I visited a specialist robot maker that sells through dealers to universities, schools and robot-soccer teams. They want a small bipedal humanoid robot for teaching, research and matches.

**What it must do**
- Stand 950 mm tall and have 22 driven axes in all. Their league class and motion software are set up for that.
- Walk at 1.1 m/s for 1.15 hours on one charge, from a 48 V pack that is changed without tools.
- Crouch right down, stand on one leg, kick a ball, and get up by itself after a fall.
- Hold 0.5 kg at the end of each arm, at full stretch.
- See in depth, hear and speak, with at least 100 TOPS of computing on board.

**Handling and safety**
- One adult must be able to lift and carry it: 25 kg at most.
- A person holding it must be able to reach a stop control, which cuts the drives' power without any software.
- The housing round the battery must be of UL 94 V-0 material.

**Surroundings**
- Indoors and dry, on hard floors and artificial turf. It will fall several times in a match.

**Fixed connections**
- Their stock charger: 54.6 V, with a 5.5 x 2.1 mm barrel plug.
- Wired network by RJ45.

**Volume, price and service**
- 1,000 a year.
- Works cost no more than 6,000 euros, so that the dealer can sell at about 12,000.
- Dealers repair it themselves. They need to change any joint's drive with ordinary hand tools, and they don't want to stock many kinds of drive.

Materials, processes and suppliers are open.

The designer's answer:

**1. What the joints must bear**

I size for 19.5 kg, or 191 N. The masses of single limbs are estimates.

| Axis | Worst case | Needs, N m | Drive, rated / peak |
|---|---|---|---|
| Knee | full crouch on two legs: 96 N x 0.187 m | 18 (36 on one leg) | 20 / 60 |
| Hip roll | one-leg stance: 15.8 kg x 9.81 x 0.118 m | 18 | 20.7 / 30 |
| Hip pitch | straight leg held level: 3.7 kg x 9.81 x 0.25 m | 9 | 10 / 30 |
| Hip yaw | pivot on one foot: 0.7 x 191 N x 0.05 m | 7 | 7 / 20 |
| Ankle pitch | weight on the toe's edge: 191 N x 0.117 m | 22 | 10 / 30 |
| Ankle roll | weight on the sole's side: 191 N x 0.038 m | 7.3 | 7 / 20 |
| Shoulder pitch, roll | arm level with 0.5 kg at up to 0.382 m | 3.5 | 5 / 14 |
| Shoulder yaw, elbow | forearm level with 0.5 kg at 0.202 m | 1.2 | 5 / 14 |
| Neck, both | head: 0.7 kg x 9.81 x 0.09 m | 0.6 | 2 / 6 |

The ankle at the sole's edges and the knee in a one-leg crouch go beyond their ratings and draw on peak torque; for how long they can has to be worked out.

**2. Spending 22 axes**

Six in each leg, four in each arm and two in the neck make 22. A waist joint would have to come out of a limb or the neck: a leg could then no longer turn its foot or keep it flat, an arm would lose reach, and the head could no longer both turn and nod. The trunk therefore stands rigidly on the pelvis.

**3. Few kinds of drive**

Twenty drives a robot are 20,000 a year, so I build them from bought frameless motors, planetary reducers and crossed roller bearings. Complete bought actuators in every joint would strain the cost aim. Strain-wave gears would cost more and take falls badly.

- Sixteen drives have a 54 mm case. Most are 53 mm long, with 36:1 gearing.
- Four have a 74 mm case and 25:1 gearing, for hip pitch and knee.
- The two neck actuators are bought complete, because 6 N m doesn't justify a third size of our own.

A 10 mm motor stack gives only 7 N m at hip roll. A 22 mm stack in the same 54 mm case would give 19, still short of the 20 that one-leg stance needs at 21.0 kg. A 24 mm stack gives 19 x 24 / 22 = 20.7 N m, if the 19 holds, and makes the drive 72 mm long. The knee's motor would also do, but its mounting rim is 86 mm across, where the roll drum is now 74. Hip roll and yaw have two bearing rows, as a leg hangs on them.

**4. A hip that fits between two legs**

The pitch drives lie back to back in one milled pelvis. Their output faces stand 59 mm from the middle and each drive is 58 long, which leaves 2 mm between them. The 66 mm knee drive wouldn't fit. The legs' centre lines are 192 mm apart.

Roll comes next and yaw last, inside the thigh. Yaw at the top would take 58 mm of height from the trunk. In the thigh, the yaw drive (58) and the knee drive's radius (43 at its rim) use 101 of the 117 mm between yaw face and knee axis.

**5. An ankle 34 mm above the floor**

Only 21 mm lie between the ankle's axes and the foot plate, and a 54 mm drive has a radius of 27. So both ankle drives sit in the calf, 78 and 135 mm below the knee. There they have about a fifth of the inertia about the knee that they would have at the ankle.

Each turns a 42 mm crank. Rods of 152 and 85 mm between their eyes pull on a pin across the heel. Moving together they pitch the foot; moving against each other they roll it. Both motors thus share the pitch load.

The knee bends 127 degrees. With the ankle under the hip, the shank then leans 50 degrees, which sets the ankle's travel.

**6. A frame that stays when the covers come off**

A load-bearing shell would have to be dismantled for every repair. Instead, two 6 mm side plates, a 6 mm bulkhead, a 4 mm base plate and a neck bridge carry the trunk's drives and main boards, and also the battery's bay, which is moulded into the back shell. The arms are the exception: the die-cast halves of the upper arm and the moulded halves of the forearm are frame and cover in one.

**7. Power, stopping and heat**

- The pack holds 48 V x 5 Ah = 240 Wh. It slides into the back and is held by a sprung catch.
- Four keys sit on the upper back, near the carrying strap. The stop key's latch opens the drives' supply by wire.
- A braking knee returns 60 N m x 12.5 rad/s = 750 W, and both at once 1.5 kW. The braking resistor takes (57.5 V)² / 2.2 ohm = 1.5 kW; 3.3 ohm would take only 1 kW, and the voltage would climb on a full pack. Over their whole bend the knees return at most 2 x 60 N m x 2.2 rad = 264 J, which is 0.18 s at that power, and the resistor is specified for 0.2 s.
- Two fans on the base plate blow air up past the boards.

**8. Cables across moving joints**

Each limb has one harness with keyed plugs, laid into open slots. The free loops outside the body, two at each hip and one behind each shoulder, are gripped at both ends. The ankles' cable crosses the knee on its axis, under a cap, so that bending hardly stretches it.

**Making, at 1,000 robots a year**

- Frames, brackets and links: milled aluminium, which needs no casting tools. 7075 goes where a high load passes a thin section or a thread (hip brackets, yokes, thigh rings, cranks, rods, strap anchors, output flanges, ring nuts); 6061 serves for the other frames and brackets. The ankle's cross and pins are 42CrMo4 steel.
- Base plate, bulkhead, head bracket: cut by laser, so they stay flat.
- Drive housings, flanges, shafts, caps: turned, then drilled or broached.
- Upper-arm halves: die-cast A380, milled only where the yaw drive sits.
- Covers: moulded PC-ABS, mostly 2 to 2.5 mm thick, with draft. Chest and back shells are V-0 grade.
- Forearms: moulded PA6-GF30, with brass sleeves under the elbow's screws.
- Shoes and strap: moulded TPU. Soles, ball tips and keypad: pressed rubber or silicone.
- Driver, power, interface and button boards: our own layouts on FR4.
- Bought: motors, reducers, bearings, neck actuators, battery, computer, stereo camera, microphones, inertial sensor, loudspeaker, fans, connectors and screws.

**Assembly**

1. Build and test each drive.
2. Fit the pitch drives into the pelvis and plug them in through the waist window.
3. Add waist post, base plate and torso frame with boards, shoulder drives and neck.
4. Build the head on its fork.
5. Thread each shoe over its shank, pin the ankle, draw the shoe down and bond the sole.
6. Fit ankle drives and cranks, hang the shank on the finished thigh, then fit calf covers, rods, knee cap and shin guard.
7. Screw the hip and shoulder brackets to the pitch drives and fit their roll drives. Hang legs and arms on these by their yokes, plug in, and fit covers.
8. Close the back, fit strap and battery, and close the chest.

For service, a drive comes out whole after the covers over it and the link on its output. A hip pitch drive also needs the torso lifted off, to reach its plug, and a shoulder pitch drive the neck bridge lifted out with the head, as the neck actuator stands in its way. For an elbow drive the arm must come off its yoke, which hides two screws of the upper arm's inner half.

**Check against the brief**

- Height 950 mm: met. The neck pitch axis is at 795.5 and the crown 154.5 above it. 22 axes: met.
- 25 kg: met. The budget is 19.5 kg; the parts add up to an estimated 21.0, to be weighed.
- 1.15 hours: to be tested. 240 Wh / 200 W gives 1.2 h, and 200 W is an estimate taken from the pack itself, so only a measured walk can show it.
- 1.1 m/s: to be tested. The stance leg needs 1.1 / 0.47 = 2.3 rad/s, or 134 degrees/s, of the hip's 400.
- Crouch: not shown yet. At the estimated 21.0 kg the knee needs 103 N x 0.187 m = 19.3 of its rated 20 N m, so its lasting torque has to be measured under the covers. If that is too low, its motor must grow. Kick, getting up, repeated falls and walking on turf: to be tested.
- One-leg stance: not shown either. At the estimated 21.0 kg hip roll needs about 20 of its rated 20.7 N m. That is only 3% above the need, and scaled from hip yaw, whose magnet ring is slightly smaller, the stack would give just 7 x 24 / 10 = 16.8. So the robot must be weighed and the drive measured before its release; if it falls short, it needs a longer stack. With the leg swung back 126 degrees the drive's cover would all but touch the base plate, so the hip stops at 120, where about 2 mm are left.
- 0.5 kg at full stretch: met on torque, 3.5 of 5 N m. The arms end in rubber balls without a gripper, so the weight has to be strapped on; the buyer must be asked whether that will do.
- 100 TOPS: met, 117. Depth camera, microphones and loudspeaker are fitted.
- Pack changed without tools: met, a button in its lid frees the catch. Charger: met, 13 cells x 4.2 V = 54.6 V, with a 5.5 x 2.1 mm socket. RJ45: met, the socket is in the back.
- Wired stop: the key is in reach, 48 mm below the strap's top. Its latch isn't laid out yet, and has to be tested with the software hung.
- V-0: met by the chest and back shells and by the bought pack's own case, whose lid closes the bay; it is ordered in V-0 PC-ABS. The shells' grade must be rated V-0 at 1.8 mm, the wall of the back shell's screw wells beside the battery.
- Drives changed with hand tools: to be tried at a dealer, above all the neck pitch actuator, whose outer support bearing has a sliding fit and comes away with the neck's cheek. Set in retaining compound, it would have to be broken loose first.
- Few kinds of drive: only partly met. There are two case sizes, but their motors and bearings differ, so a dealer stocks five kinds, and the neck actuator as a sixth. Are six few enough for the buyer, or should arms and ankles take the hip yaw drive too? It is 5 mm longer, which makes elbows 5 mm and calves and trunk about 10 mm wider, as the shoulder pitch drives would otherwise run into the neck actuator. Twelve of them also add an estimated 0.6 kg, nearly all that knee and hip roll can still bear at their ratings.
- Cost: not costed. Two drive sizes, bought neck actuators and milled frames serve it. All parts have to be quoted and added up before moulds are ordered.

Weak spots still open:

- No joint has a brake, so the robot sinks when stopped. It is switched off lying down or held by its strap. The leg drives' boards short their motors' windings when the supply is cut, to slow the drop; how fast it still sinks has to be tested. If it drops hard, the knees need brakes.
- With the toes fully raised the ankle gives an estimated 7 N m in roll, under the 7.3 needed at the sole's edge, and further under the 206 N x 0.038 m = 7.8 needed at 21.0 kg. The ankle drives must get a longer stack, or the rods more leverage on the foot.
- Rods and cranks pass the shank by an estimated 0.6 mm at the tightest. Fingers can be caught there, so safe handling is missed at the calf: each side needs a separate guard over both, put on after the rods; how wide it must be to clear them as the foot rolls has to be worked out. The model below doesn't have these guards, and that holds up its release.
- The shin guard folds the shoe's tongue at large ankle angles. That and the cable loops haven't been tried for wear, and need an endurance run before release.

design.py (build123d, millimetres) builds the pieces and their assembly, and ends with product, the parts list, where each made piece names the folder of its shop programs. Its other words: bodies: what moves as one, the first standing still; joins: how the copies of a body hold; joints: a tree, each at 0 in the pose drawn; loops: pins that close a linkage; couples: gears, screws, belts and cables; followers: pushed along until they touch; cables: drawn only; order: each copy with the way it comes from, and how far; show: about six seconds of the product at work; limbs: a latch, tab or flap that bends as part of its piece; yearly: how many are made in a year; spec: the ratings, loads, sizes and flows of such a product; drives: what moves each axis; tools: tool points with their payload; balances: it walks, flies, swims or balances. Part 1 of 5:

FILE: design.py
"""A 950 mm biped with 22 driven axes. It faces -y; its left side is +x."""
import math
from bisect import bisect
from collections import defaultdict, namedtuple
from contextlib import contextmanager
from functools import cache
from itertools import accumulate

from build123d import *


# ---------------------------------------------------------------- axes
LEG_X = 96  # leg centre line from the middle
ANKLE_Z = 34
SHANK_LENGTH = 245
THIGH_LENGTH, KNEE_BACK = 117, 14  # from the hip yaw face to the knee
HIP_YAW_DROP, HIP_YAW_AHEAD = 48.5, 12  # from the hip roll axis
HIP_ROLL_DROP = 26  # from the hip pitch axis
HIP_Z = ANKLE_Z + SHANK_LENGTH + THIGH_LENGTH + HIP_YAW_DROP + HIP_ROLL_DROP
SHOULDER_Z = 732
SHOULDER_X, SHOULDER_AHEAD, SHOULDER_DROP = 145, 2.5, 13.5  # the roll axis
ARM_YAW_DROP = 44.5
UPPER_ARM_LENGTH = 121.5
FOREARM_LENGTH = 202  # to the middle of the ball
NECK_Y, NECK_YAW_Z, NECK_RISE = -5.5, 762.5, 33
ARM_SPREAD = 9  # degrees from hanging, as it stands


# ---------------------------------------------------------------- sketches and features
X, Y, Z = Vector(1, 0, 0), Vector(0, 1, 0), Vector(0, 0, 1)
WAY = {"x": X, "y": Y, "z": Z}
DOWN_SIDE = Plane((0, 0, 0), -Z, X)  # rows run down a limb, which parts to the sides
DOWN_FRONT = Plane((0, 0, 0), -Z, -Y)  # rows run down, and the shell draws to the front


def across(axis, at):
    """The sketch plane square to an axis. Its coordinates are y, z for "x"; x, z for "y"; x, y for "z"."""
    return Plane(WAY[axis] * at, Y if axis == "x" else X, -Y if axis == "y" else WAY[axis])


def polar(radius, angle, u=0.0, v=0.0):
    return u + radius * math.cos(math.radians(angle)), v + radius * math.sin(math.radians(angle))


def circle(d, u=0.0, v=0.0):
    return Face(Wire([Edge.make_circle(d / 2, Plane((u, v, 0)))]))


def closed(bends):
    """A face from bends (start, middle, end) with straight lines between them; a sharp corner has no middle."""
    edges = []
    for (start, middle, end), following in zip(bends, bends[1:] + bends[:1]):
        if middle is not None:
            edges.append(Edge.make_three_point_arc(start, middle, end))
        if (following[0] - end).length > 1e-5:
            edges.append(Edge.make_line(end, following[0]))
    face = Face(Wire(edges))
    return face if face.normal_at().Z > 0 else -face


def outline(*corners):
    """A polygon of corners (u, v) or (u, v, radius)."""
    points, bends = [Vector(c[0], c[1]) for c in corners], []
    for k, (corner, p) in enumerate(zip(corners, points)):
        if len(corner) < 3 or not corner[2]:
            bends.append((p, None, p))
            continue
        a, b = (points[k - 1] - p).normalized(), (points[(k + 1) % len(points)] - p).normalized()
        half = math.acos(a.dot(b)) / 2
        reach = corner[2] / math.tan(half)
        bends.append((p + a * reach, p + (a + b).normalized() * corner[2] * (1 / math.sin(half) - 1), p + b * reach))
    return closed(bends)


def oblong(u0, u1, v0, v1, r=0.0):
    return outline((u0, v0, r), (u1, v0, r), (u1, v1, r), (u0, v1, r))


def with_mirror(half):
    return [*half, *[(-c[0], *c[1:]) for c in half[::-1]]]


def both_halves(half):
    return outline(*with_mirror(half))


def belt(*wheels, inset=0.0):
    """The outline that a belt takes anticlockwise round wheels (u, v, radius); it runs inside those of negative radius."""
    wheels = [(u, v, r - inset) for u, v, r in wheels]
    normals = [math.degrees(math.atan2(b[1] - a[1], b[0] - a[0]) - math.acos((a[2] - b[2]) / math.dist(a[:2], b[:2]))) for a, b in zip(wheels, wheels[1:] + wheels[:1])]
    bends = []
    for k, (u, v, r) in enumerate(wheels):
        sweep = (normals[k] - normals[k - 1]) % 360 - 360 * (r < 0)
        start, middle, end = (Vector(polar(r, normals[k - 1] + sweep * f, u, v)) for f in (0, 0.5, 1))
        bends.append((start, middle if r else None, end))
    return closed(bends)


def blend(radius, a, b):
    """Two outlines as one, with the inside corners rounded where they cross."""
    face, corners = (a + b).face(), a.vertices() + b.vertices()
    return face.fillet_2d(radius, [v for v in face.vertices() if min(math.dist(tuple(v), tuple(c)) for c in corners) > 0.01])


def prism(sketch, axis, a, b):
    return Solid.extrude(across(axis, a) * sketch, WAY[axis] * (b - a))


def taper(axis, *levels):
    """A solid with straight flanks through levels (place on the axis, sketch): a drafted extrusion."""
    return Solid.make_loft([(across(axis, at) * sketch).outer_wire() for at, sketch in levels], ruled=True)


def lathe(corners, at=(0, 0, 0), along=Z):
    """A solid of revolution from corners (radius, height) or (radius, height, fillet) about the line through at."""
    return Plane(at, z_dir=along).location * Solid.revolve(Plane.XZ * outline(*corners), 360, Axis.Z)


def cone(at, along, d0, d1, length):
    return lathe([(0, 0), (d0 / 2, 0), (d1 / 2, length), (0, length)], at, along)


def post(at, along, d, length, draft=1.0):
    """A boss, or the pin that cores a hole: d across at its free end, and wider by its draft along the way to its root."""
    return cone(at, along, d, d + 2 * length * math.tan(math.radians(draft)), length)


def pad(sketch, axis, a, b, mode=Mode.ADD):
    extrude(across(axis, a) * sketch, b - a, dir=WAY[axis], mode=mode)


def pocket(sketch, axis, a, b):
    pad(sketch, axis, a, b, Mode.SUBTRACT)


def spin(corners, mode=Mode.ADD):
    revolve(Plane.XZ * outline(*corners), Axis.Z, mode=mode)


def join(*solids):
    for solid in solids:
        add(solid, clean=False)


def remove(*solids):
    for solid in solids:
        add(solid, clean=False, mode=Mode.SUBTRACT)


def other_hand(piece):
    with BuildPart() as part:
        add(piece.mirror(Plane.YZ), clean=False)
    return part.part


# ---------------------------------------------------------------- sculpted bodies
def section(x, y0, y1, z0, z1, n, mid, slope, side):
    """The outline across X at x: y0 to y1 wide at height mid, z0 to z1 high. n: 2 an ellipse, 3 full, 6 nearly square; (above, below) if they differ. Both halves lean in from mid by slope, the draft."""
    y, half, edges = (y0 + y1) / 2, (y1 - y0) / 2, []
    for high, power in zip((z1 - mid, z0 - mid), n if isinstance(n, tuple) else (n, n)):
        if abs(high) < 1e-6:
            edges.append(Edge.make_line((x, y1, mid), (x, y0, mid)))
            continue
        lean = min(slope * abs(high), 0.6 * half)
        turns = [k * math.pi / 400 for k in range(401)]
        rise = [abs(math.sin(t)) ** (2 / power) if 0 < k < 400 else 0 for k, t in enumerate(turns)]
        fine = [Vector(x, y + (half - lean * r) * math.copysign(abs(math.cos(t)) ** (2 / power), math.cos(t)), mid + high * r) for t, r in zip(turns, rise)]
        run = [0, *accumulate((b - a).length for a, b in zip(fine, fine[1:]))]
        spots = [(bisect(run, s := run[-1] * k / 12) - 1, s) for k in range(1, 12)]
        points = [fine[0], *(fine[i] + (fine[i + 1] - fine[i]) * ((s - run[i]) / (run[i + 1] - run[i])) for i, s in spots), fine[-1]]
        ways = [Vector(0, -lean, way * high).normalized() * (run[-1] / 12) for way in (1, -1)]
        edges.append(Edge.make_spline(points, ways, parameters=list(range(13)), scale=False))
    return Wire([edges[side < 0], Edge.make_line((x, y0, mid), (x, y1, mid))] if side else edges)


def rounded(s, depth, how):
    """Rows that close the end s over depth: a "dome", a barrel about "y" or "z" (which narrows at its tip, for draft), or "flat" with an edge of that radius."""
    x, y0, y1, z0, z1, n, mid = s
    y, out = (y0 + y1) / 2, []
    for f in (0.12, 0.2, 0.3, 0.4, 0.5, 0.6, 0.7, 0.8, 0.87, 0.93, 0.97, 0.99, 1):
        fy, fz = {"dome": (f, f), "y": (1, f), "z": (f, 1 - (1 - f) ** 4 * 1.3), "flat": (1, 1)}[how]
        edge = abs(depth) * (1 - f) * (how == "flat")
        out.append((x + depth * (1 - math.sqrt(1 - f * f)), y + (y0 - y) * fy + edge, y + (y1 - y) * fy - edge, mid + (z0 - mid) * fz + edge, mid + (z1 - mid) * fz - edge, n, mid))
    return out


def even(rows):
    """Rows at even steps, on curves that pass through the given ones and never overshoot them: a loft through uneven sections bulges."""
    flat = [(*r[:5], *(r[5] if isinstance(r[5], tuple) else (r[5], r[5])), r[6]) for r in rows]
    steps = [math.hypot(b[0] - a[0], max(abs(v - u) for u, v in zip(a[1:5], b[1:5]))) for a, b in zip(flat, flat[1:])]
    rates = [[(v - u) / h for u, v in zip(a, b)] for a, b, h in zip(flat, flat[1:], steps)]
    slopes = [rates[0], *([2 * p * q / (p + q) if p * q > 0 else 0 for p, q in zip(a, b)] for a, b in zip(rates, rates[1:])), rates[-1]]
    out, count = [], min(max(round(sum(steps) / 15), 20), 40)
    for i in range(count):
        s, k = i * sum(steps) / (count - 1), 0
        while k < len(steps) - 1 and s > steps[k]:
            s, k = s - steps[k], k + 1
        t, h = s / steps[k], steps[k]
        r = [(1 + 2 * t) * (1 - t) ** 2 * a + t * (1 - t) ** 2 * h * p + t * t * (3 - 2 * t) * b + t * t * (t - 1) * h * q for a, b, p, q in zip(flat[k], flat[k + 1], slopes[k], slopes[k + 1])]
        out.append((*r[:5], (r[5], r[6]), r[7]))
    return out


def laid(rows, wall, start, end, past):
    rows = [(*r[:5], r[5] if len(r) > 5 else 2.5, r[6] if len(r) > 6 else (r[3] + r[4]) / 2) for r in rows]
    if wall:
        slope = lambda k, i: (rows[min(k + 1, len(rows) - 1)][i] - rows[max(k - 1, 0)][i]) / (rows[min(k + 1, len(rows) - 1)][0] - rows[max(k - 1, 0)][0])
        rows = [(r[0], *(r[i] + wall * math.hypot(1, slope(k, i)) * (1 if i % 2 else -1) for i in range(1, 5)), *r[5:]) for k, r in enumerate(rows)]
    for way, how in ((1, start), (-1, end)):
        first, rest = (rows[0], rows[1:]) if way > 0 else (rows[-1], rows[-2::-1])
        first = (first[0] + way * (wall if how else -past * bool(wall)), *first[1:])
        rows = ((rounded(first, way * max(how[0] - wall, 1), how[1]) if how else [first]) + rest)[::way]
    return even(rows)


def body(rows, wall=0.0, start=None, end=None, side=0, past=1.0, draft=1.5, at=Plane.XY, shape=section):
    """A smooth solid along X through rows (x, y0, y1, z0, z1, n, mid); n and mid may be left off; mid = z0 (a flat bottom) is for solid bodies with square or dome ends only.
    start, end: (depth, "dome", "y", "z" or "flat") closes that end inside the first or last x, round or with an edge radius, and the next row lies further in than depth; None cuts it square and leaves it open.
    With wall: the room inside, which runs past an open end. side: 1 or -1 gives only what lies above or below mid; a room then reaches 1 past it, so that a half shell is the one less the other. at: where X, Y and Z lie."""
    rows = [(*r[:6], r[6] - side * bool(wall)) for r in laid(rows, wall, start, end, past)]
    near = [(rows[max(k - 1, 0)], rows[min(k + 1, len(rows) - 1)]) for k in range(len(rows))]
    steep = [min(math.hypot(1, max(abs(b[1] - a[1]), abs(b[2] - a[2])) / (b[0] - a[0])), 4) for a, b in near]
    return Solid.make_loft([at * shape(*r, math.tan(math.radians(draft)) * s, side) for r, s in zip(rows, steep)])


# ---------------------------------------------------------------- holes
# at: the mouth; thread: tapped length; sink: diameter of a countersink; well: diameter and depth of a counterbore; fit: reamed; blind: ends in the drill's point
Hole = namedtuple("Hole", "at along d depth thread sink well fit blind", defaults=(0, 0, None, False, False))
PITCH = {2: 0.4, 2.5: 0.45, 3: 0.5, 4: 0.7, 5: 0.8}
CLEARANCE = {2: 2.4, 2.5: 2.9, 3: 3.4, 4: 4.5, 5: 5.5}
COUNTERBORE = {3: 6.2, 4: 7.5, 5: 9.5}
COUNTERSINK = 2.24  # ISO 10642 head, in diameters
LEAD_IN = 0.5  # the chamfer at the mouth of a seat
DRILL_POINT = 0.3  # length of a drill's point, in diameters


def plain(at, along, m, depth, well=0.0):
    return Hole(Vector(at), Vector(along), CLEARANCE[m], depth, well=(COUNTERBORE[m], well) if well else None)


def sunk(at, along, m, depth):
    return Hole(Vector(at), Vector(along), CLEARANCE[m], depth, sink=round(COUNTERSINK * m, 2))


def tapped(at, along, m, length, through=False):
    return Hole(Vector(at), Vector(along), m, length if through else length + 2 * PITCH[m], thread=length, blind=not through)


def reamed(at, along, d, depth, blind=False):
    return Hole(Vector(at), Vector(along), d, depth, sink=round(d + 0.6, 2), fit=True, blind=blind)


def lead_in(at, along, d):
    return Hole(Vector(at), Vector(along), d, LEAD_IN, sink=d + 2 * LEAD_IN)


def drilled(at, along, d, depth, blind=False):
    return Hole(Vector(at), Vector(along), d, depth, blind=blind)


def hole_solid(h):
    r = h.d / 2
    if h.well:
        corners = [(0, -0.01), (h.well[0] / 2, -0.01), (h.well[0] / 2, h.well[1]), (r, h.well[1])]
    elif h.sink:
        corners = [(0, -0.01), (h.sink / 2 + 0.01, -0.01), (r, h.sink / 2 - r)]
    else:
        corners = [(0, -0.01), (r, -0.01)]
    if h.thread and h.blind:
        core = r - PITCH[h.d] / 2
        corners, r = corners + [(r, h.thread), (core, h.thread)], core
    return lathe(corners + ([(r, h.depth), (0, h.depth + 2 * r * DRILL_POINT)] if h.blind else [(r, h.depth + 0.01), (0, h.depth + 0.01)]), h.at, h.along)


def drill(holes):
    if holes:
        add([hole_solid(h) for h in holes], mode=Mode.SUBTRACT, clean=False)


def seat(at, out, up):
    """Where a drive sits: the middle of its output face, the way that face looks, and the way its dowel or its cable port lies."""
    return Plane(at, Vector(up).cross(Vector(out)), out)


def bolt_circle(plane, d, count, first, height=0.0):
    return [plane.from_local_coords((*polar(d / 2, first + k * 360 / count), height)) for k in range(count)]


# ---------------------------------------------------------------- joint drives
# Each is a frameless motor, a two-stage planetary reducer, one or two crossed roller bearings, two encoders and a driver board.
# z = 0 is the output face; for the reducer, the motor and what turns inside them it is the reducer's back.
FRONT_WALL, RUN_GAP = 3, 1  # the wall that a drive is screwed to, and the gap between it and the next link
CASE_FACE = -FRONT_WALL - RUN_GAP
ROLLER_FRONT, ROLLER_WIDTH = -5.5, 5  # RAU thin crossed roller bearings
WINDING, BALL_WIDTH, BOARD = 2.5, 5, 1.6  # the stator's end turns; width of 686 and 688 bearings; circuit boards
STACK_FRONT = -0.5 - WINDING
SPIGOT_HEIGHT, DOWEL_PROUD, RIM_HEIGHT = 2.5, 3, 4
CARRIER_SPIGOT, CARRIER_PLATE, DRAW_GAP = 2.8, 2, 0.2  # the carrier reaches into the roller bearing and stops short of the flange, so that its screws clamp the inner ring
SHRINK, PRESS, BEARING_FIT, SLIP_FIT, GLUE_GAP, SEAT_PLAY = 0.08, 0.02, 0.01, 0.02, 0.04, 0.2  # on diameters
CAP_NOTCH_W, CAP_NOTCH_DEPTH = 5.4, 2.7
CABLE_D, LEG_CABLE_D, PORT_D, BUSH_LENGTH, GROMMET_LENGTH = 4, 5, 5, 5, 2
ENCODER_PIN_D, ROTOR_BORE, SHAFT_TAIL = 2, 4, 1.8  # the tail stands out behind the stator
CUP_LENGTH, CUP_FLOOR, STEADY_LENGTH = 4.5, 2, 2  # the cup of the output encoder's magnet, and the bush that steadies its pin
SHIELD_SEAT, WAVE_T, WAVE_FITTED, WAVE_FREE = 4, 0.1, 0.5, 0.7  # the rear bearing slides in its seat against a wave washer
RACE_W, RACE_DEPTH = 1.6, 0.4
KEY_W, KEY_H, KEY_PLAY = 5, 1.4, 0.1  # the ring gear is shrunk in, and its key is one piece with it, outside the full rim; the key alone bears the peak torque, with 80 MPa on its flank
NUT_PITCH, NUT_WALL, THREAD_RELIEF = 0.75, 1.7, 1.2  # the ring nut clamps ring gear and roller bearing against the housing's lip, and the stator stops on it
NUT_SLOTS, NUT_SLOT_W, NUT_SLOT_DEPTH = 4, 4, 1
BROACH_RUNOUT, BROACH_PILOT = 0.3, 0.2  # the socket for the sun's hexagon is so much deeper, and its pilot so much wider than the flats
LEAD_ANGLES, LEAD_HOLE_D, LEAD_D = (255, 270, 285), 3, 1.8  # the phase leads run straight from the winding to the board, 2.6 or more outside the rotor
DRIVE_PLUG_W, DRIVE_PLUG_H, DRIVE_PLUG_DEPTH, SOCKET_SUNK = 16.8, 5.3, 8.5, 10  # the harness plug lies flush in the cap; its socket's mouth is sunk below the rim
# case, stator seat, reducer, roller bearing (bore, outside) and its rows, output flange and its spigot, output screws (size, circle), dowel, carrier screws (size, circle, pin),
# mounting screws (size, count, circle), mounting rim, reducer length, how far its bearing reaches into the rotor, magnet ring with its iron (outside, bore), rotor bearing (name, bore, outside), cap screws, ratio,
# the sun's hexagon (across flats, length), connector
Size = namedtuple("Size", "name case_d stator_d gear_d roller rows flange_d spigot_d output dowel_d carrier mount rim_d gear_length nest ring ball cap_screws ratio hexagon connector")
# socket (width, length, height), and the plug's tongue (width, thickness, length)
Connector = namedtuple("Connector", "socket plug body tongue")
PICO_LOCK = Connector("Drive socket", "Drive plug", (16, 7.6, 2), (13, 1.06, 4))  # Molex Pico-Lock 2.0, six poles
XT30 = Connector("Large drive socket", "Large drive plug", (15.6, 13, 5.2), (14.2, 3.8, 6))  # Amass XT30 (2+2)
XT30_PINS = [(-5.2, -5, 1.8), (-0.2, -5, 1.8), (4, -5, 0.9), (6, -5, 0.9)]  # their holes, from the socket's middle
# The gears have 11.5 of the small reducer's length and 16 of the large one's. The last stage takes 7 (module 0.6, three planets) and 10 (module 0.8, four planets): 340 MPa at 30 N m, and 165 MPa at 60 N m.
# The rim behind the ring's teeth is 2.25 and 2.5 thick all round, where 1.2 tooth depths are 1.62 and 2.16.
SMALL = Size("54", 54, 43, 42, (30, 41), 1, 34, 6, (3, 25), 3, (3, 15, 4), (3, 4, 48.5), 0, 15, 4.5, (26, 21), ("686", 6, 13), 4, 36, (5, 4), PICO_LOCK)
LARGE = Size("74", 74, 64, 63, (50, 61), 1, 54, 10, (4, 40), 4, (4, 22, 6), (2.5, 8, 79.5), 86, 22, 2, (40, 33), ("688", 8, 16), 8, 25, (7, 4.5), XT30)
HIP = SMALL._replace(rows=2, output=(4, 24), mount=(3, 6, 48.5))  # a leg hangs on it: two bearings stand 74 N m of tilt, and the screws hold 40 N m by friction


def roller_back(size):
    return ROLLER_FRONT - size.rows * ROLLER_WIDTH


class Drive(namedtuple("Drive", "size stack")):
    """A size of drive with a stator of that stack height, and the heights that follow from them."""

    name = property(lambda self: f"{self.size.stator_d}{self.stack:02d}")
    motor_end = property(lambda self: STACK_FRONT - self.stack - WINDING)
    gear_end = property(lambda self: roller_back(self.size) - self.size.gear_length)
    case_end = property(lambda self: self.gear_end + self.motor_end - 2)
    board_face = property(lambda self: self.case_end - 1.5)
    length = property(lambda self: CAP_HEIGHT - self.board_face)


CAP_HEIGHT, CAP_FLOOR, CAP_RIM = 8.5, 1.5, 6.5
PORT_Z = -3.6  # where a cable leaves the plug's outer face, from the board's face
LIMB_DRIVE, YAW_DRIVE, ROLL_DRIVE = Drive(SMALL, 10), Drive(HIP, 10), Drive(HIP._replace(ring=(28, 21)), 24)
HIP_DRIVE, KNEE_DRIVE = Drive(LARGE, 8), Drive(LARGE, 16)
COVER_ANGLES = (60, 120, 270)  # tapped holes in the small cap, for covers
CAP_FLATS, FLAT_SCREW_DEPTH = 50, 3.5  # across the small cap's two flats, and from its back to the hole in each, for a cover's tab


def cap_circle(size):
    return (size.case_d + size.stator_d) / 2


def cap_points(size, height):
    return bolt_circle(Plane.XY, cap_circle(size), size.cap_screws, 180 / size.cap_screws, height)


def board_screw_x(size):
    return size.case_d / 2 - CAP_RIM - 3


def mount_points(size, plane, height):
    return bolt_circle(plane, size.mount[2], size.mount[1], 180 / size.mount[1], height)


def mount_holes(plane, size=SMALL):
    """In the wall that a small drive is screwed to."""
    return [sunk(p, -plane.z_dir, size.mount[0], FRONT_WALL) for p in mount_points(size, plane, -RUN_GAP)]


def rim_holes(plane):
    """In the seat that a large drive's rim is screwed to."""
    return [tapped(p, -plane.z_dir, LARGE.mount[0], 7.5) for p in mount_points(LARGE, plane, CASE_FACE - RIM_HEIGHT)]


def output_holes(size, plane, thickness, well=0.0, play=0.02):
    """In a link of that thickness on an output flange: six screws, the pilot and the dowel."""
    m, d = size.output
    screws = [plain(p, -plane.z_dir, m, thickness, well) if well else sunk(p, -plane.z_dir, m, thickness) for p in bolt_circle(plane, d, 6, 0, thickness)]
    fits = (0, size.spigot_d, thickness > 12), (d / 2, size.dowel_d, thickness > 12 or size is HIP)
    return screws + [reamed(plane.from_local_coords((0, y, 0)), plane.z_dir, fit + play, DOWEL_PROUD + 1 if blind else thickness, blind) for y, fit, blind in fits]


def cover_points(drive, plane):
    return [plane.from_local_coords((*polar(SMALL.case_d / 2 - CAP_RIM / 2, a), -drive.length)) for a in COVER_ANGLES]


def cover_slot(drive, plane, w, depth=21):
    """Open toward a cover's rim, so that the cover goes on over the cables of the plug."""
    slot = lambda more: belt((0, 12, w / 2 + more), (0, 50, w / 2 + more))
    return plane.location * taper("z", (-drive.length - 5, slot(0)), (depth - 5 - drive.length, slot(depth * SLOPE)))


def nut_thread(s, z, male):
    return [{"male": male, "d": s.stator_d, "pitch": NUT_PITCH, "from": [0, 0, z + STACK_FRONT], "to": [0, 0, z]}]


def housing_profile(drive, threaded=True):
    """Not yet threaded, it is bored to the core of the ring nut's thread, with a lead-in."""
    s, r, back, stack = drive.size, drive.size.case_d / 2, roller_back(drive.size), drive.gear_end + STACK_FRONT
    front = [(r - 0.5, CASE_FACE), (r, CASE_FACE - 0.5)] if not s.rim_d else [(s.rim_d / 2 - 0.5, CASE_FACE), (s.rim_d / 2, CASE_FACE - 0.5), (s.rim_d / 2, CASE_FACE - RIM_HEIGHT), (r, CASE_FACE - RIM_HEIGHT)]
    lip, gear, stator, major, core, shoulder = s.roller[1] / 2 - 2, (s.gear_d - SHRINK) / 2, (s.stator_d + GLUE_GAP) / 2, s.stator_d / 2, (s.stator_d - NUT_PITCH) / 2, drive.gear_end + THREAD_RELIEF
    thread = [(major, stack), (major, drive.gear_end), (major + 0.1, drive.gear_end), (major + 0.1, shoulder)] if threaded else [(core, stack + 0.4)]
    return [(lip, CASE_FACE), *front, (r, drive.case_end), (stator + 0.3, drive.case_end), (stator, drive.case_end + 0.3), (stator, stack), *thread, (core, shoulder), (gear, shoulder + 0.5), (gear, back + 0.5),
            (s.roller[1] / 2, back + 1), (s.roller[1] / 2, ROLLER_FRONT), (lip, ROLLER_FRONT)]


def housing_holes(drive):
    s = drive.size
    front = [sunk(p, -Z, s.mount[0], RIM_HEIGHT) if s.rim_d else tapped(p, -Z, s.mount[0], 6.5) for p in mount_points(s, Plane.XY, CASE_FACE)]
    return front + [tapped(p, Z, 2.5, 6) for p in cap_points(s, drive.case_end)]


def keyway(drive):
    """Inside the housing: its width, its floor's radius, and its two ends. It is open to the back, and runs past the key, which leaves the broach room for its chips."""
    return KEY_W + SLIP_FIT, drive.size.gear_d / 2 + KEY_H + KEY_PLAY, drive.case_end, roller_back(drive.size)


@cache
def make_housing(drive):
    width, floor, mouth, end = keyway(drive)
    with BuildPart() as part:
        spin(housing_profile(drive))
        pocket(oblong(0, floor, -width / 2, width / 2), "z", mouth, end)
        drill(housing_holes(drive))
    return part.part


def ring_nut_profile(s):
    r = s.stator_d / 2
    return [(r - NUT_WALL, 0), (r - 0.4, 0), (r, -0.4), (r, STACK_FRONT), (r - NUT_WALL, STACK_FRONT)]


@cache
def make_ring_nut(s):
    with BuildPart() as part:
        spin(ring_nut_profile(s))
        for k in range(NUT_SLOTS):
            pocket(Rot(0, 0, (k + 0.5) * 360 / NUT_SLOTS) * oblong(0, s.stator_d, -NUT_SLOT_W / 2, NUT_SLOT_W / 2), "z", STACK_FRONT, STACK_FRONT + NUT_SLOT_DEPTH)
    return part.part


def flange_thickness(s):
    return -roller_back(s) - CARRIER_SPIGOT - DRAW_GAP


def flange_profile(s):
    pilot, r, hub, back = s.spigot_d / 2, s.flange_d / 2, (s.roller[0] + BEARING_FIT) / 2, -flange_thickness(s)
    return [(0, SPIGOT_HEIGHT), (pilot - 0.5, SPIGOT_HEIGHT), (pilot, SPIGOT_HEIGHT - 0.5), (pilot, 0), (r - 0.3, 0), (r, -0.3), (r, ROLLER_FRONT), (hub, ROLLER_FRONT), (hub, back + 0.3), (hub - 0.3, back), (0, back)]


def flange_holes(s):
    (m, d, pin), t = s.carrier, flange_thickness(s)
    return [*[plain(p, -Z, m, t, t + m - 7) for p in bolt_circle(Plane.XY, d, 3, 270)], *[reamed(p, -Z, pin + 0.02, t) for p in bolt_circle(Plane.XY, d, 3, 90)],
            *[tapped(p, -Z, s.output[0], t, True) for p in bolt_circle(Plane.XY, s.output[1], 6, 0)], reamed((0, s.output[1] / 2, 0), -Z, s.dowel_d - PRESS, t)]


@cache
def make_output_flange(s):
    with BuildPart() as part:
        spin(flange_profile(s))
        drill(flange_holes(s))
    return part.part


def hub_back(drive):
    return drive.motor_end + 6.5


def hexagon(flats):
    return outline(*[polar(flats / math.sqrt(3), 60 * k) for k in range(6)])


def socket_depth(s):
    return s.hexagon[1] + BROACH_RUNOUT


def rotor_profile(drive):
    s, front, back = drive.size, -drive.size.nest, hub_back(drive)
    bore, journal, hub, pilot = (ROTOR_BORE - PRESS) / 2, s.ball[1] / 2, (s.ring[1] - GLUE_GAP) / 2, (s.hexagon[0] + BROACH_PILOT) / 2
    floor, tail, collar = front - socket_depth(s), drive.motor_end - SHAFT_TAIL, journal + 1
    return [(pilot, front), (collar, front), (collar, front - 1), (hub, front - 1), (hub, back), (collar, back), (collar, back - 1), (journal, back - 1), (journal, tail + 0.3), (journal - 0.3, tail), (bore, tail),
            (bore, floor - 2 * DRILL_POINT * (pilot - bore)), (pilot, floor)]


@cache
def make_rotor_shaft(drive):  # of a steel that isn't magnetic, as the output encoder's magnet lies in its bore
    s = drive.size
    with BuildPart() as part:
        spin(rotor_profile(drive))
        pocket(hexagon(s.hexagon[0] + GLUE_GAP), "z", -s.nest, -s.nest - socket_depth(s))
    return part.part


def boss_r(s):
    """Round a rotor bearing."""
    return s.ball[2] / 2 + 2


def shield_profile(s):
    """z = 0 is the face that carries the board."""
    r, pilot, bore, recess = s.case_d / 2, s.stator_d / 2, (s.ball[2] + SLIP_FIT) / 2, board_screw_x(s) - 2.5
    top, floor = SHIELD_SEAT + BALL_WIDTH, SHIELD_SEAT - WAVE_FITTED
    return [(recess, 0), (r, 0), (r, 1.5), (pilot, 1.5), (pilot, 2.7), (pilot - 0.3, 3), (boss_r(s), 3), (boss_r(s), top), (bore + 0.3, top), (bore, top - 0.3), (bore, floor), (bore - 0.8, floor), (bore - 0.8, 1.5), (recess, 1.5)]


def lead_points(s):
    return [polar(board_screw_x(s), angle) for angle in LEAD_ANGLES]


def shield_holes(s):
    leads = [drilled((x, y, 0), Z, LEAD_HOLE_D, 3) for x, y in lead_points(s)]
    return [*[tapped((x * board_screw_x(s), 0, 0), Z, 2, 3, True) for x in (1, -1)], *[plain(p, Z, 2.5, 1.5) for p in cap_points(s, 0)], *leads]


@cache
def make_end_shield(s):
    with BuildPart() as part:
        spin(shield_profile(s))
        drill(shield_holes(s))
    return part.part


def drive_cap_profile(s):
    r, floor = s.case_d / 2, CAP_FLOOR - CAP_HEIGHT
    return [(r - CAP_RIM, 0), (r, 0), (r, 0.5 - CAP_HEIGHT), (r - 0.5, -CAP_HEIGHT), (0, -CAP_HEIGHT), (0, floor), (r - CAP_RIM, floor)]


def drive_cap_holes(s):
    screws = [plain(p, Z, 2.5, CAP_HEIGHT - CAP_NOTCH_DEPTH) for p in cap_points(s, CAP_NOTCH_DEPTH - CAP_HEIGHT)]
    covers = [tapped((*polar(s.case_d / 2 - CAP_RIM / 2, a), -CAP_HEIGHT), Z, 3, CAP_HEIGHT, True) for a in COVER_ANGLES]
    tabs = [tapped((side * CAP_FLATS / 2, 0, FLAT_SCREW_DEPTH - CAP_HEIGHT), -X * side, 3, 5, True) for side in (1, -1)]
    return screws + ([] if s.rim_d else covers + tabs)


def socket_y(s):
    return s.case_d / 2 - SOCKET_SUNK


@cache
def make_drive_cap(s, holes=True):
    """The window in its rim takes the harness plug; in the small cap it is open to the back as well."""
    with BuildPart() as part:
        spin(drive_cap_profile(s))
        notch = belt((cap_circle(s) / 2, 0, CAP_NOTCH_W / 2), (s.case_d / 2 + 3, 0, CAP_NOTCH_W / 2))
        for k in range(s.cap_screws):
            pocket(Rot(0, 0, (k + 0.5) * 360 / s.cap_screws) * notch, "z", -CAP_HEIGHT, CAP_NOTCH_DEPTH - CAP_HEIGHT)
        pocket(oblong(-DRIVE_PLUG_W / 2 - 0.3, DRIVE_PLUG_W / 2 + 0.3, socket_y(s) - 0.5, s.case_d, 2.3), "z", 0, CAP_FLOOR * bool(s.rim_d) - CAP_HEIGHT)
        for side in () if s.rim_d else (1, -1):
            pocket(oblong(side * CAP_FLATS / 2, side * s.case_d, -s.case_d / 2, s.case_d / 2), "z", 0, -CAP_HEIGHT)
        drill(drive_cap_holes(s) if holes else ())
    return part.part


def driver_board_d(s):
    return s.case_d - 2 * CAP_RIM - 1


@cache
def make_driver_board(s, pins=True):
    with BuildPart() as part:
        pad(circle(driver_board_d(s)), "z", 0, BOARD)
        drill([drilled((x * board_screw_x(s), 0, 0), Z, 2.2, BOARD) for x in (1, -1)])
        drill([drilled((-x, socket_y(s) - XT30.body[1] / 2 + y, 0), Z, d, BOARD) for x, y, d in XT30_PINS] if pins and s.connector is XT30 else ())
    return part.part


def encoder_pin_profile(drive):
    """It carries the output's angle through the sun and the rotor shaft to the board."""
    r, front, back = ENCODER_PIN_D / 2, drive.size.gear_length + CARRIER_SPIGOT, drive.motor_end - SHAFT_TAIL + CUP_FLOOR
    return [(0, front), (r, front), (r, back), (0, back)]


@cache
def make_encoder_pin(drive):
    with BuildPart() as part:
        spin(encoder_pin_profile(drive))
    return part.part


# bought parts of a drive
@cache
def make_ring(bore, outside, z0, z1):
    with BuildPart() as part:
        spin([(bore / 2, z0), (outside / 2, z0), (outside / 2, z1), (bore / 2, z1)])
    return part.part


def make_roller_outer(s):
    return make_ring(s.roller[1] - 5, s.roller[1], -ROLLER_WIDTH, 0)


def make_roller_inner(s):
    return make_ring(s.roller[0], s.roller[0] + 4.8, -ROLLER_WIDTH, 0)


def make_ball_outer(bore, outside, width=BALL_WIDTH):
    return make_ring(bore + 0.32 * (outside - bore) + 0.4, outside, 0, width)


def make_ball_inner(bore, outside, width=BALL_WIDTH):
    return make_ring(bore, bore + 0.32 * (outside - bore), 0, width)


def make_grooved_outer(bore, outside, width=BALL_WIDTH):
    r = make_ball_inner(bore, outside, width).bounding_box().max.X
    with BuildPart() as part:
        join(make_ball_outer(bore, outside, width), make_ring(2 * (r - RACE_DEPTH + 0.1), outside, (width - RACE_W) / 2 + 0.03, (width + RACE_W) / 2 - 0.03))
    return part.part


def make_grooved_inner(bore, outside, width=BALL_WIDTH):
    ring = make_ball_inner(bore, outside, width)
    with BuildPart() as part:
        join(ring)
        remove(make_ring(2 * (ring.bounding_box().max.X - RACE_DEPTH), outside, (width - RACE_W) / 2, (width + RACE_W) / 2))
    return part.part


@cache
def make_wave_washer(s):
    """Four waves, as the bearing presses them down from their free height."""
    r = s.ball[2] / 2 - 0.1
    wave = [(-r - 0.5, WAVE_FITTED), (1.2 - r, WAVE_FITTED), (-0.62 * r, WAVE_T), (-0.5 * r, WAVE_T), (-0.6, WAVE_FITTED)]
    with BuildPart() as part:
        pad(outline(*with_mirror(wave), *[(x, z - WAVE_T) for x, z in with_mirror(wave)[::-1]]), "y", -r - 1, r + 1)
        spin([(r - 1.1, -1), (r, -1), (r, 2), (r - 1.1, 2)], Mode.INTERSECT)
    return part.part


def gear_floor(s):
    """The inside of a reducer's back wall."""
    return BALL_WIDTH - s.nest + 1


@cache
def make_reducer_case(s):
    r, teeth, front, bore = s.gear_d / 2, s.roller[1] / 2 - 2.5, s.gear_length, (s.ball[2] + SLIP_FIT) / 2
    shoulder, nose = BALL_WIDTH - s.nest, s.gear_length - CARRIER_PLATE
    with BuildPart() as part:
        spin([(teeth, front), (s.roller[1] / 2 - 0.5, front), (r, front - 1), (r, 0), (boss_r(s), 0), (boss_r(s), -s.nest), (bore, -s.nest), (bore, shoulder), (bore - 0.8, shoulder), (bore - 0.8, gear_floor(s)), (teeth, gear_floor(s))])
        pad(both_halves([(KEY_W / 2, 0), (KEY_W / 2, nose - LEAD_IN), (KEY_W / 2 - LEAD_IN, nose)]), "x", r - 1, r + KEY_H)
    return part.part


def carrier_holes(s):
    return [drilled(p, -Z, s.carrier[0], CARRIER_SPIGOT + CARRIER_PLATE) for p in bolt_circle(Plane.XY, s.carrier[1], 3, 270, s.gear_length + CARRIER_SPIGOT)]


@cache
def make_reducer_carrier(s):
    r, sun, face, plate = s.roller[0] / 2 + 2.4, s.ball[1] / 2 + 0.5, s.gear_length + CARRIER_SPIGOT, s.gear_length - CARRIER_PLATE
    with BuildPart() as part:
        pad(circle(2 * r), "z", plate, s.gear_length)
        pad(circle(s.roller[0] - SLIP_FIT), "z", s.gear_length, face)
        for k in range(3):
            pad(circle(r - sun - 0.5, *polar((r + sun) / 2, 90 + 120 * k)), "z", plate, gear_floor(s) + 0.5)
            pad(circle(s.carrier[2], *polar(s.carrier[1] / 2, 90 + 120 * k)), "z", face, face + 5)
        pocket(circle(ENCODER_PIN_D + GLUE_GAP), "z", face, plate)
        drill(carrier_holes(s))
    return part.part


@cache
def make_reducer_sun(s):
    """It carries the rotor's front bearing, and its hexagon takes the motor's torque: 42 MPa of shear and 80 MPa on the flats at the knee's peak."""
    r, journal, top, shoulder, (flats, length) = s.ball[1] / 2 + 0.5, s.ball[1] / 2, s.gear_length - CARRIER_PLATE - 0.3, BALL_WIDTH - s.nest, s.hexagon
    root, tip = 0.1 - s.nest, -s.nest - length
    with BuildPart() as part:
        pad(hexagon(flats), "z", root, tip)
        spin([(0, root), (journal - 0.05, root), (journal - 0.05, tip + journal - flats / 2), (flats / 2 - 0.2, tip), (0, tip)], Mode.INTERSECT)
        spin([(0, top), (r, top), (r, shoulder), (journal, shoulder), (journal, root), (0, root)])
        pocket(circle(ENCODER_PIN_D + 0.6), "z", top, tip)
    return part.part


@cache
def make_stator(drive):
    r, bore, front, back = drive.size.stator_d / 2, drive.size.ring[0] / 2 + 0.5, STACK_FRONT + WINDING, drive.motor_end
    turns = r - NUT_WALL - 0.5
    with BuildPart() as part:
        spin([(bore, front - WINDING), (bore + 1, front - WINDING), (bore + 1, front, 1.5), (turns, front, 1.5), (turns, front - WINDING), (r, front - WINDING), (r, back + WINDING), (turns, back + WINDING),
              (turns, back, 1.5), (bore + 1, back, 1.5), (bore + 1, back + WINDING), (bore, back + WINDING)])
    return part.part


@cache
def make_magnet_ring(drive):
    """The magnets on their sleeve of iron, whose step stops on the shaft's hub."""
    (r, bore), back, step = (d / 2 for d in drive.size.ring), STACK_FRONT - drive.stack, hub_back(drive)
    with BuildPart() as part:
        spin([(bore, STACK_FRONT), (r, STACK_FRONT), (r, back), (bore - 0.75, back), (bore - 0.75, step), (bore, step)])
    return part.part


@cache
def make_encoder_magnet():
    """Two poles, across its diameter. The rotor's ring round it has eight, and so no field on the axis."""
    r, bore = ROTOR_BORE / 2 - 0.15, (ENCODER_PIN_D + GLUE_GAP) / 2
    with BuildPart() as part:
        spin([(0, 0), (r, 0), (r, CUP_LENGTH), (bore, CUP_LENGTH), (bore, CUP_FLOOR), (0, CUP_FLOOR)])
    return part.part


def plug_tongue(connector, grow=0.0):
    """One corner is cut off, so that it goes in one way only."""
    (w, thick, _), middle = connector.tongue, connector.body[2] / 2
    x, low, high, corner = w / 2 + grow, middle - thick / 2 - grow, middle + thick / 2 + grow, thick / 2
    return outline((-x, low), (x, low), (x, high - corner), (x - corner, high), (-x, high))


@cache
def make_drive_socket(connector):
    """z = 0 is the board, y = 0 the mouth."""
    w, length, height = connector.body
    with BuildPart() as part:
        pad(oblong(-w / 2, w / 2, -length, 0), "z", 0, height)
        pocket(plug_tongue(connector), "y", -connector.tongue[2] - 0.2, 0)
    return part.part


@cache
def make_drive_plug(connector):
    """The cable runs on through its moulded body; its contacts carry only this drive's current."""
    w, edge = DRIVE_PLUG_W / 2, SOCKET_SUNK - CAP_RIM - 0.3
    with BuildPart() as part:
        pad(oblong(-w, w, 0, DRIVE_PLUG_DEPTH, 2), "z", 0.1, DRIVE_PLUG_H)
        pad(oblong(-w, w, edge, DRIVE_PLUG_DEPTH, 2), "z", 0.2 - BOARD, 0.1)
        pad(plug_tongue(connector, PRESS / 2), "y", -connector.tongue[2], 0.5)
    return part.part


# ---------------------------------------------------------------- standard parts
# Every machine screw carries a dry locking patch
SOCKET_HEAD = {2: (3.8, 1.5), 2.5: (4.5, 2), 3: (5.5, 2.5), 4: (7, 3), 5: (8.5, 4)}  # ISO 4762: head, key
BUTTON_HEAD = {3: (5.7, 1.65, 2), 4: (7.6, 2.2, 2.5)}  # ISO 7380: head, height, key


@cache
def make_screw(standard, m, length):
    r, tip = m / 2, [(m / 2, 0.1 * m - length), (0.4 * m, -length), (0, -length)]
    if standard == "ISO4762":
        (d, key), top = SOCKET_HEAD[m], m
        head = [(0, m), (d / 2 - 0.1 * m, m), (d / 2, 0.9 * m), (d / 2, 0), (r, 0)]
    elif standard == "ISO7380":
        d, top, key = BUTTON_HEAD[m]
        head = [(0, top), (0.25 * d, top), (d / 2, 0.3 * top), (d / 2, 0), (r, 0)]
    elif standard == "ISO10642":
        top, key = 0, {2.5: 1.5, 3: 2, 4: 2.5}[m]
        head = [(0, 0), (COUNTERSINK * r, 0), (r, r - COUNTERSINK * r)]
    else:
        top, key, tip = 2.4, 2, [(r, 0.8 * m - length), (0.3, -length), (0, -length)]
        head = [(0, top), (1.8, top), (2.75, 1.3), (2.75, 0), (r, 0)]
    with BuildPart() as part:
        spin(head + tip)
        pocket(hexagon(key), "z", top, top - 0.4 * m)
    return part.part


@cache
def make_pin(d, length):
    with BuildPart() as part:
        spin([(0, 0), (0.4 * d, 0), (d / 2, 0.1 * d), (d / 2, length - 0.1 * d), (0.4 * d, length), (0, length)])
    return part.part


def make_bush(length, bore=CABLE_D, hole=PORT_D):  # of rubber; a slit one is laid round its cable and pushed in, and its slit closes
    return make_ring(bore, hole + 0.3, -length, 0)


def keyhole(hole, cable, u, v, angle, length=12):
    """The seat of a slit bush, with a mouth through which the cable is laid in."""
    return (circle(hole, u, v) + Pos(u, v) * Rot(0, 0, angle) * oblong(0, length, -cable / 2 - 0.1, cable / 2 + 0.1)).face()


CLIP_T, CLIP_BOSS_H = 2, 5.5


def clip_loop(d):
    """The middle of the cable in a P-clip: beside its screw, and above its foot."""
    return 4.3 + d / 2, 1 + d / 2


@cache
def make_clip(d):
    y, z = clip_loop(d)
    with BuildPart() as part:
        pad(oblong(-3.5, y, 0, CLIP_T), "x", -3.5, 3.5)
        pad(circle(d + 1.9, y, z), "x", -3.5, 3.5)
        pocket(circle(d, y, z), "x", -3.5, 3.5)
        drill([plain((0, 0, 0), Z, 3, CLIP_T)])
    return part.part


@cache
def make_o_ring(bore, cord):
    with BuildPart() as part:
        Torus((bore + cord) / 2, cord / 2)
    return part.part


@cache
def make_thin_nut():
    """ISO 4035 M8"""
    with BuildPart() as part:
        pad(hexagon(13), "z", 0, 4)
        spin([(4, 0), (6.5, 0), (7.6, 0.65), (7.6, 3.35), (6.5, 4), (4, 4)], Mode.INTERSECT)
    return part.part


STANDOFF_STUD = 5


@cache
def make_standoff(length):
    with BuildPart() as part:
        pad(hexagon(5.5), "z", 0, length)
        pad(circle(3), "z", 0, -STANDOFF_STUD)
        pocket(circle(3), "z", 0.5, length)
    return part.part


# ---------------------------------------------------------------- bosses of moulded and die-cast shells
WALL, CAP_WALL = 2.5, 2  # of large shells and of small caps
SLOPE = math.tan(math.radians(1))  # walls that look square lean by this draft
BOSS_D, PILOT_D, WELL_D, WELL_FLOOR = 6.2, 2.4, 6.4, 2.5
PEG_D, PEG_GRIP, PEG_HOLE_D, PEG_SOCKET_LENGTH, PEG_SQUEEZE = 3.6, 2.8, 6, 3, 0.4  # covers that show no screws are pushed into rubber sockets
REACH = 70  # longer than any boss

def well_boss(at, out):
    """A boss that is open to the outside, for a screw's head. at: the middle of the face that it bears on."""
    return post(at, out, WELL_D + 3.6, REACH)


def well(at, out, grow=0.0):
    return post(Vector(at) + Vector(out) * (WELL_FLOOR - grow), out, WELL_D + 2 * grow, REACH)


def well_hole(at, out):
    return Solid.make_cylinder(1.6, WELL_FLOOR + 1.5, Plane(Vector(at) - Vector(out), z_dir=out))


def screw_boss(at, out):
    return post(at, out, BOSS_D, REACH, 0.7)


def pilot(at, out, depth):
    """The cored hole for a thread-forming screw."""
    return cone(Vector(at) - Vector(out) * 0.01, out, PILOT_D, PILOT_D - 0.02 * depth, depth)


def peg(at, out, length, root=4.6):
    """at: the mouth of its socket, on which its shoulder stops."""
    r = PEG_D / 2
    return lathe([(0, -PEG_GRIP), (r - 0.5, -PEG_GRIP), (r - 0.04, 0.7 - PEG_GRIP), (r, 0), (root / 2, 0), (root / 2 + length * SLOPE, length), (0, length)], at, out)


# ---------------------------------------------------------------- head and neck, about the neck pitch axis
# Rows run from the back to the front: distance ahead, right, left, bottom, top, fullness, widest line.
HEAD_SEAM_Y, EAR_Z, EAR_D, EAR_X = 8, 88, 50, 77.5
HEAD_BACK = [(-64, -14, 14, 78, 102, 2.2, 89), (-62, -31, 31, 63, 117, 2.3, 89), (-56, -48, 48, 49, 131, 2.4, 89), (-45, -62, 62, 38, 143, 2.5, 89), (-29, -72, 72, 30, 152, 2.6, 89), (-HEAD_SEAM_Y, -76, 76, 27, 154.5, 2.7, 89)]
HEAD_BACK_LEAN = [(1, 0.05), (0.97, 0.24), (0.88, 0.48), (0.66, 0.75), (0.33, 0.94), (0.3, 1)]  # how far each row of the inside lies ahead and inward, in walls
HEAD_FRONT = [HEAD_BACK[-1], (13, -75.3, 75.3, 27.6, 153.5, 2.75, 89), (33, -73, 73, 29.5, 150, 2.85, 89), (48, -69.5, 69.5, 33, 145, 3, 88), (58, -65.5, 65.5, 37.5, 139.5, 3.15, 88), (66, -60, 60, 43, 133, 3.2, 88), (74, -50, 50, 52, 124, 3.2, 88)]
FACE_Y, FACE_Z, FACE_R = -71, 87, 185  # the crown of the face, and its radius
FACE_W, FACE_H, FACE_N, FACE_THICK = 118, 88, 3.3, 2
EYE_X, EYE_Z, EYE_D, LENS_D = 35, 100, 20, 16
AHEAD = Plane((0, 0, 0), -Y, Z)
BRACKET_Y, BRACKET_T = -6, 3  # the back of the head's inner plate
HEAD_SCREWS = [(x, BRACKET_Y - BRACKET_T, z) for x in (24, -24) for z in (66, 122)]
HEAD_BACK_SCREWS = [(x, BRACKET_Y, 56) for x in (36, -36)]
CAMERA_Y, CAMERA_SCREW_X = -47, 12  # the camera's front
NECK_R, NECK_HALF, CHEEK_X, FORK_TOP = 25, 24, 32.5, 32
SERVO_D, SERVO_LENGTH, SERVO_FLANGE_D, SERVO_MOUNT_D, SERVO_OUTPUT_D = 44, 44, 26, 36, 17  # the neck's actuators
JOINT_CAP_D, JOINT_CAP_H = 37, 4
CAP_RING, CAP_SKIRT_H = (34.5, 1.5), 2.4  # the O-ring that holds a joint cap, squeezed by a fifth


def face_ball(depth):
    return Pos(0, FACE_Y + FACE_R, FACE_Z) * Solid.make_sphere(FACE_R - depth)


def face_prism(inset):
    """The outline of the face panel, drawn out toward the front."""
    ring = lambda ahead, less: AHEAD * section(ahead, -FACE_W / 2 + less, FACE_W / 2 - less, FACE_Z - FACE_H / 2 + less, FACE_Z + FACE_H / 2 - less, FACE_N, FACE_Z, 0, 0)
    return Solid.make_loft([ring(45, inset + 0.3), ring(80, inset - 0.4)], ruled=True)


@cache
def head_front_skin(depth=0.0):
    return body(HEAD_FRONT, depth, draft=0, at=AHEAD) & face_ball(depth and depth + FACE_THICK)


@cache
def head_back_skin(depth=0.0):
    rows = [(r[0] + depth * ahead, r[1] + depth * inward, r[2] - depth * inward, r[3] + depth * inward, r[4] - depth * inward, *r[5:]) for r, (ahead, inward) in zip(HEAD_BACK, HEAD_BACK_LEAN)]
    return body(rows, draft=0, at=AHEAD)


def head_notches(way):
    """The halves of the openings for the neck and the ears; way is -1 in the front shell."""
    y, reach = HEAD_SEAM_Y - 2 * way, -23 if way < 0 else 25
    neck = prism(outline((CHEEK_X + 1.2, y), (CHEEK_X + 0.5, reach, 2), (-CHEEK_X - 0.5, reach, 2), (-CHEEK_X - 1.2, y)), "z", 15, 42)
    return [neck, *[prism(circle(EAR_D + 0.2, HEAD_SEAM_Y, EAR_Z), "x", s * 62, s * 90) for s in (1, -1)]]


def microphone_slit(y, way):
    bow = outline((-12, y - way * 3), (0, y + way * 1.5, 24), (12, y - way * 3), (11.5, y - way * 4.3), (0, y, 22.6), (-11.5, y - way * 4.3))
    return prism(bow, "z", 143, 170)


def eye_holes(d):
    return [post((x, -40, EYE_Z), -Y, d, 40) for x in (EYE_X, -EYE_X)]


@cache
def make_head_front():
    camera = [(x, CAMERA_Y, EYE_Z) for x in (CAMERA_SCREW_X, -CAMERA_SCREW_X)]
    with BuildPart() as part:
        join(head_front_skin())
        remove(head_front_skin(WALL).cut(*[well_boss(p, -Y) for p in HEAD_SCREWS], *[screw_boss(p, -Y) for p in camera]))
        remove(face_prism(-0.15).cut(face_ball(FACE_THICK)))
        remove(*head_notches(-1), microphone_slit(-28, -1), *eye_holes(LENS_D + 1))
        remove(*[well(p, -Y) for p in HEAD_SCREWS], *[well_hole(p, -Y) for p in HEAD_SCREWS], *[pilot(p, -Y, 19) for p in camera])
    return part.part


@cache
def make_head_back():
    with BuildPart() as part:
        join(head_back_skin())
        remove(head_back_skin(WALL))
        join(*[well_boss(p, Y) & head_back_skin(WALL / 2).fuse(prism(oblong(-50, 50, 45, 70), "y", -10, 20)) for p in HEAD_BACK_SCREWS])
        remove(*head_notches(1), microphone_slit(26, 1))
        remove(*[well(p, Y) for p in HEAD_BACK_SCREWS], *[well_hole(p, Y) for p in HEAD_BACK_SCREWS])
    return part.part


@cache
def make_face_panel():
    with BuildPart() as part:
        join((face_prism(0) & face_ball(-0.3)).cut(face_ball(FACE_THICK - 0.03)))
        remove(*[cone((x, -63, EYE_Z), -Y, LENS_D + 1, EYE_D + 3, 8) for x in (EYE_X, -EYE_X)])
    return part.part


EAR_HEIGHT, EAR_RINGS, EAR_PITCH, EAR_HOLE_D = 9, 5, 3.8, 1.8


@cache
def make_ear_grille():
    r = EAR_D / 2
    with BuildPart() as part:
        spin([(r, -EAR_HEIGHT), (r - 0.15, 0, 1.2), (r - 3, 0, 0.4), (r - 3.5, -0.7), (0, -0.7), (0, -2.4), (r - 2.2, -2.4), (r - 2, -EAR_HEIGHT)])
        drill([drilled((*polar(k * EAR_PITCH, 90 + j * 60 / max(k, 1)), 0), -Z, EAR_HOLE_D, 3) for k in range(EAR_RINGS + 1) for j in range(max(6 * k, 1))])
    return part.part


MICROPHONE_Z = 136  # the top of the inner plate
BRACKET_SCREWS = [(x, 44) for x in (16, -16)]
HEAD_BRACKET_HOLES = [*[plain((x, BRACKET_Y - BRACKET_T, z), Y, 4, BRACKET_T) for x, z in BRACKET_SCREWS], *[tapped((x, BRACKET_Y - BRACKET_T, z), Y, 3, BRACKET_T, True) for x, _, z in HEAD_SCREWS + HEAD_BACK_SCREWS],
                      *[tapped((x, BRACKET_Y - BRACKET_T, 129), Y, 3, BRACKET_T, True) for x in (10, -10)]]


@cache
def make_head_bracket(holes=True):  # the plate that carries both shells
    with BuildPart() as part:
        pad(outline((-26, 38, 4), (26, 38, 4), (44, 52, 6), (31, 84, 20), (31, MICROPHONE_Z, 8), (-31, MICROPHONE_Z, 8), (-31, 84, 20), (-44, 52, 6)), "y", BRACKET_Y - BRACKET_T, BRACKET_Y)
        pocket(oblong(-16, 16, 60, 114, 8), "y", BRACKET_Y - BRACKET_T, BRACKET_Y)
        drill(HEAD_BRACKET_HOLES if holes else ())
    return part.part


@cache
def make_camera():
    with BuildPart() as part:
        pad(oblong(-46, 46, EYE_Z - 13, EYE_Z + 13, 4), "y", CAMERA_Y, CAMERA_Y + 10)
        for x in (EYE_X, -EYE_X):
            join(lathe([(0, 0), (LENS_D / 2, 0), (LENS_D / 2, 18.5), (LENS_D / 2 - 1.5, 19.5), (4.5, 18), (2.5, 19.3, 4), (0, 19.3)], (x, CAMERA_Y, EYE_Z), -Y))
        drill([drilled((x, CAMERA_Y, EYE_Z), Y, 3.2, 10) for x in (CAMERA_SCREW_X, -CAMERA_SCREW_X)])
    return part.part


@cache
def make_microphone_array():  # under the slits in the crown
    with BuildPart() as part:
        pad(oblong(-15, 15, 124, 142), "y", BRACKET_Y, BRACKET_Y + 2)
        pad(circle(56, 0, -1), "z", 140, 142)
        for k in range(3):
            pad(circle(6, *polar(24, 270 + 120 * k, 0, -1)), "z", 142, 144)
        drill([drilled((x, BRACKET_Y, 129), Y, 3.2, 2) for x in (10, -10)])
    return part.part


NECK_PITCH_SEAT = seat((NECK_HALF + RUN_GAP, 0, 0), X, Z)
NECK_YAW_SEAT = seat((0, 0, -NECK_RISE), Z, Y)
IDLER = (5, 13, 4)  # 695 bearing
IDLER_ROOM = 0.4  # it stands this far off the floor of its seat, so that the cheek's screws put no thrust on it
FORK_SCREWS = [(-13, 28.5), (BRACKET_Y + 5, 30.5)]


def servo_mount_holes(plane):
    return [sunk(p, -plane.z_dir, 2.5, FRONT_WALL) for p in bolt_circle(plane, SERVO_MOUNT_D, 4, 45, -RUN_GAP)]


SERVO_CASE_HOLES = [drilled(p, -Z, 2.5, 7) for p in bolt_circle(Plane.XY, SERVO_MOUNT_D, 4, 45, CASE_FACE)]
SERVO_OUTPUT_HOLES = [drilled(p, -Z, 3, 8) for p in bolt_circle(Plane.XY, SERVO_OUTPUT_D, 4, 45)]


@cache
def make_servo_case():
    bore = (IDLER[1] + SLIP_FIT) / 2
    with BuildPart() as part:
        spin([(SERVO_FLANGE_D / 2 + 0.3, CASE_FACE), (SERVO_D / 2, CASE_FACE), (SERVO_D / 2, -SERVO_LENGTH), (bore, -SERVO_LENGTH), (bore, IDLER[2] - SERVO_LENGTH), (5.5, IDLER[2] - SERVO_LENGTH),
              (5.5, IDLER[2] + 1 - SERVO_LENGTH), (0, IDLER[2] + 1 - SERVO_LENGTH), (0, -10), (SERVO_FLANGE_D / 2 + 0.3, -10)])
        drill(SERVO_CASE_HOLES)
    return part.part


@cache
def make_servo_output():
    with BuildPart() as part:
        spin([(0, 2), (2.5, 2), (3, 1.5), (3, 0), (SERVO_FLANGE_D / 2, 0), (SERVO_FLANGE_D / 2, -9.8), (0, -9.8)])
        drill(SERVO_OUTPUT_HOLES)
    return part.part


NECK_FOOT = 7  # under the heads of its four screws
NECK_BLOCK_HOLES = [*[plain(p, -Z, 3, NECK_R + NECK_RISE, NECK_R + NECK_RISE - NECK_FOOT) for p in bolt_circle(NECK_YAW_SEAT, SERVO_OUTPUT_D, 4, 45, NECK_R + NECK_RISE)],
                    *servo_mount_holes(NECK_PITCH_SEAT), reamed(NECK_YAW_SEAT.origin, Z, 6.02, 3.5, True), lead_in(-X * NECK_HALF, X, SERVO_D + SEAT_PLAY)]
NECK_PORT = Vector(-19, NECK_R, -8)  # the actuator slides in with its lead, which is laid into this keyhole from the open end


@cache
def make_neck_block(holes=True):
    with BuildPart() as part:
        pad(belt((0, 0, NECK_R), (-13, 2 - NECK_RISE, 2), (13, 2 - NECK_RISE, 2)), "x", -NECK_HALF, NECK_HALF)
        pocket(circle(SERVO_D + SEAT_PLAY), "x", -NECK_HALF, NECK_HALF - FRONT_WALL)
        pocket(circle(SERVO_FLANGE_D + 2), "x", 0, NECK_HALF)
        pocket(keyhole(PORT_D, CABLE_D, NECK_PORT.X, NECK_PORT.Z, 180), "y", NECK_R, NECK_R - 10)
        drill(NECK_BLOCK_HOLES if holes else ())
    return part.part


def cheek():
    return belt((0, 0, NECK_R), (21, 0, 6), (20, FORK_TOP - 2, 4), (-17, FORK_TOP - 2, 4))


CHEEK_WEB = CHEEK_X - JOINT_CAP_H - NECK_HALF - RUN_GAP
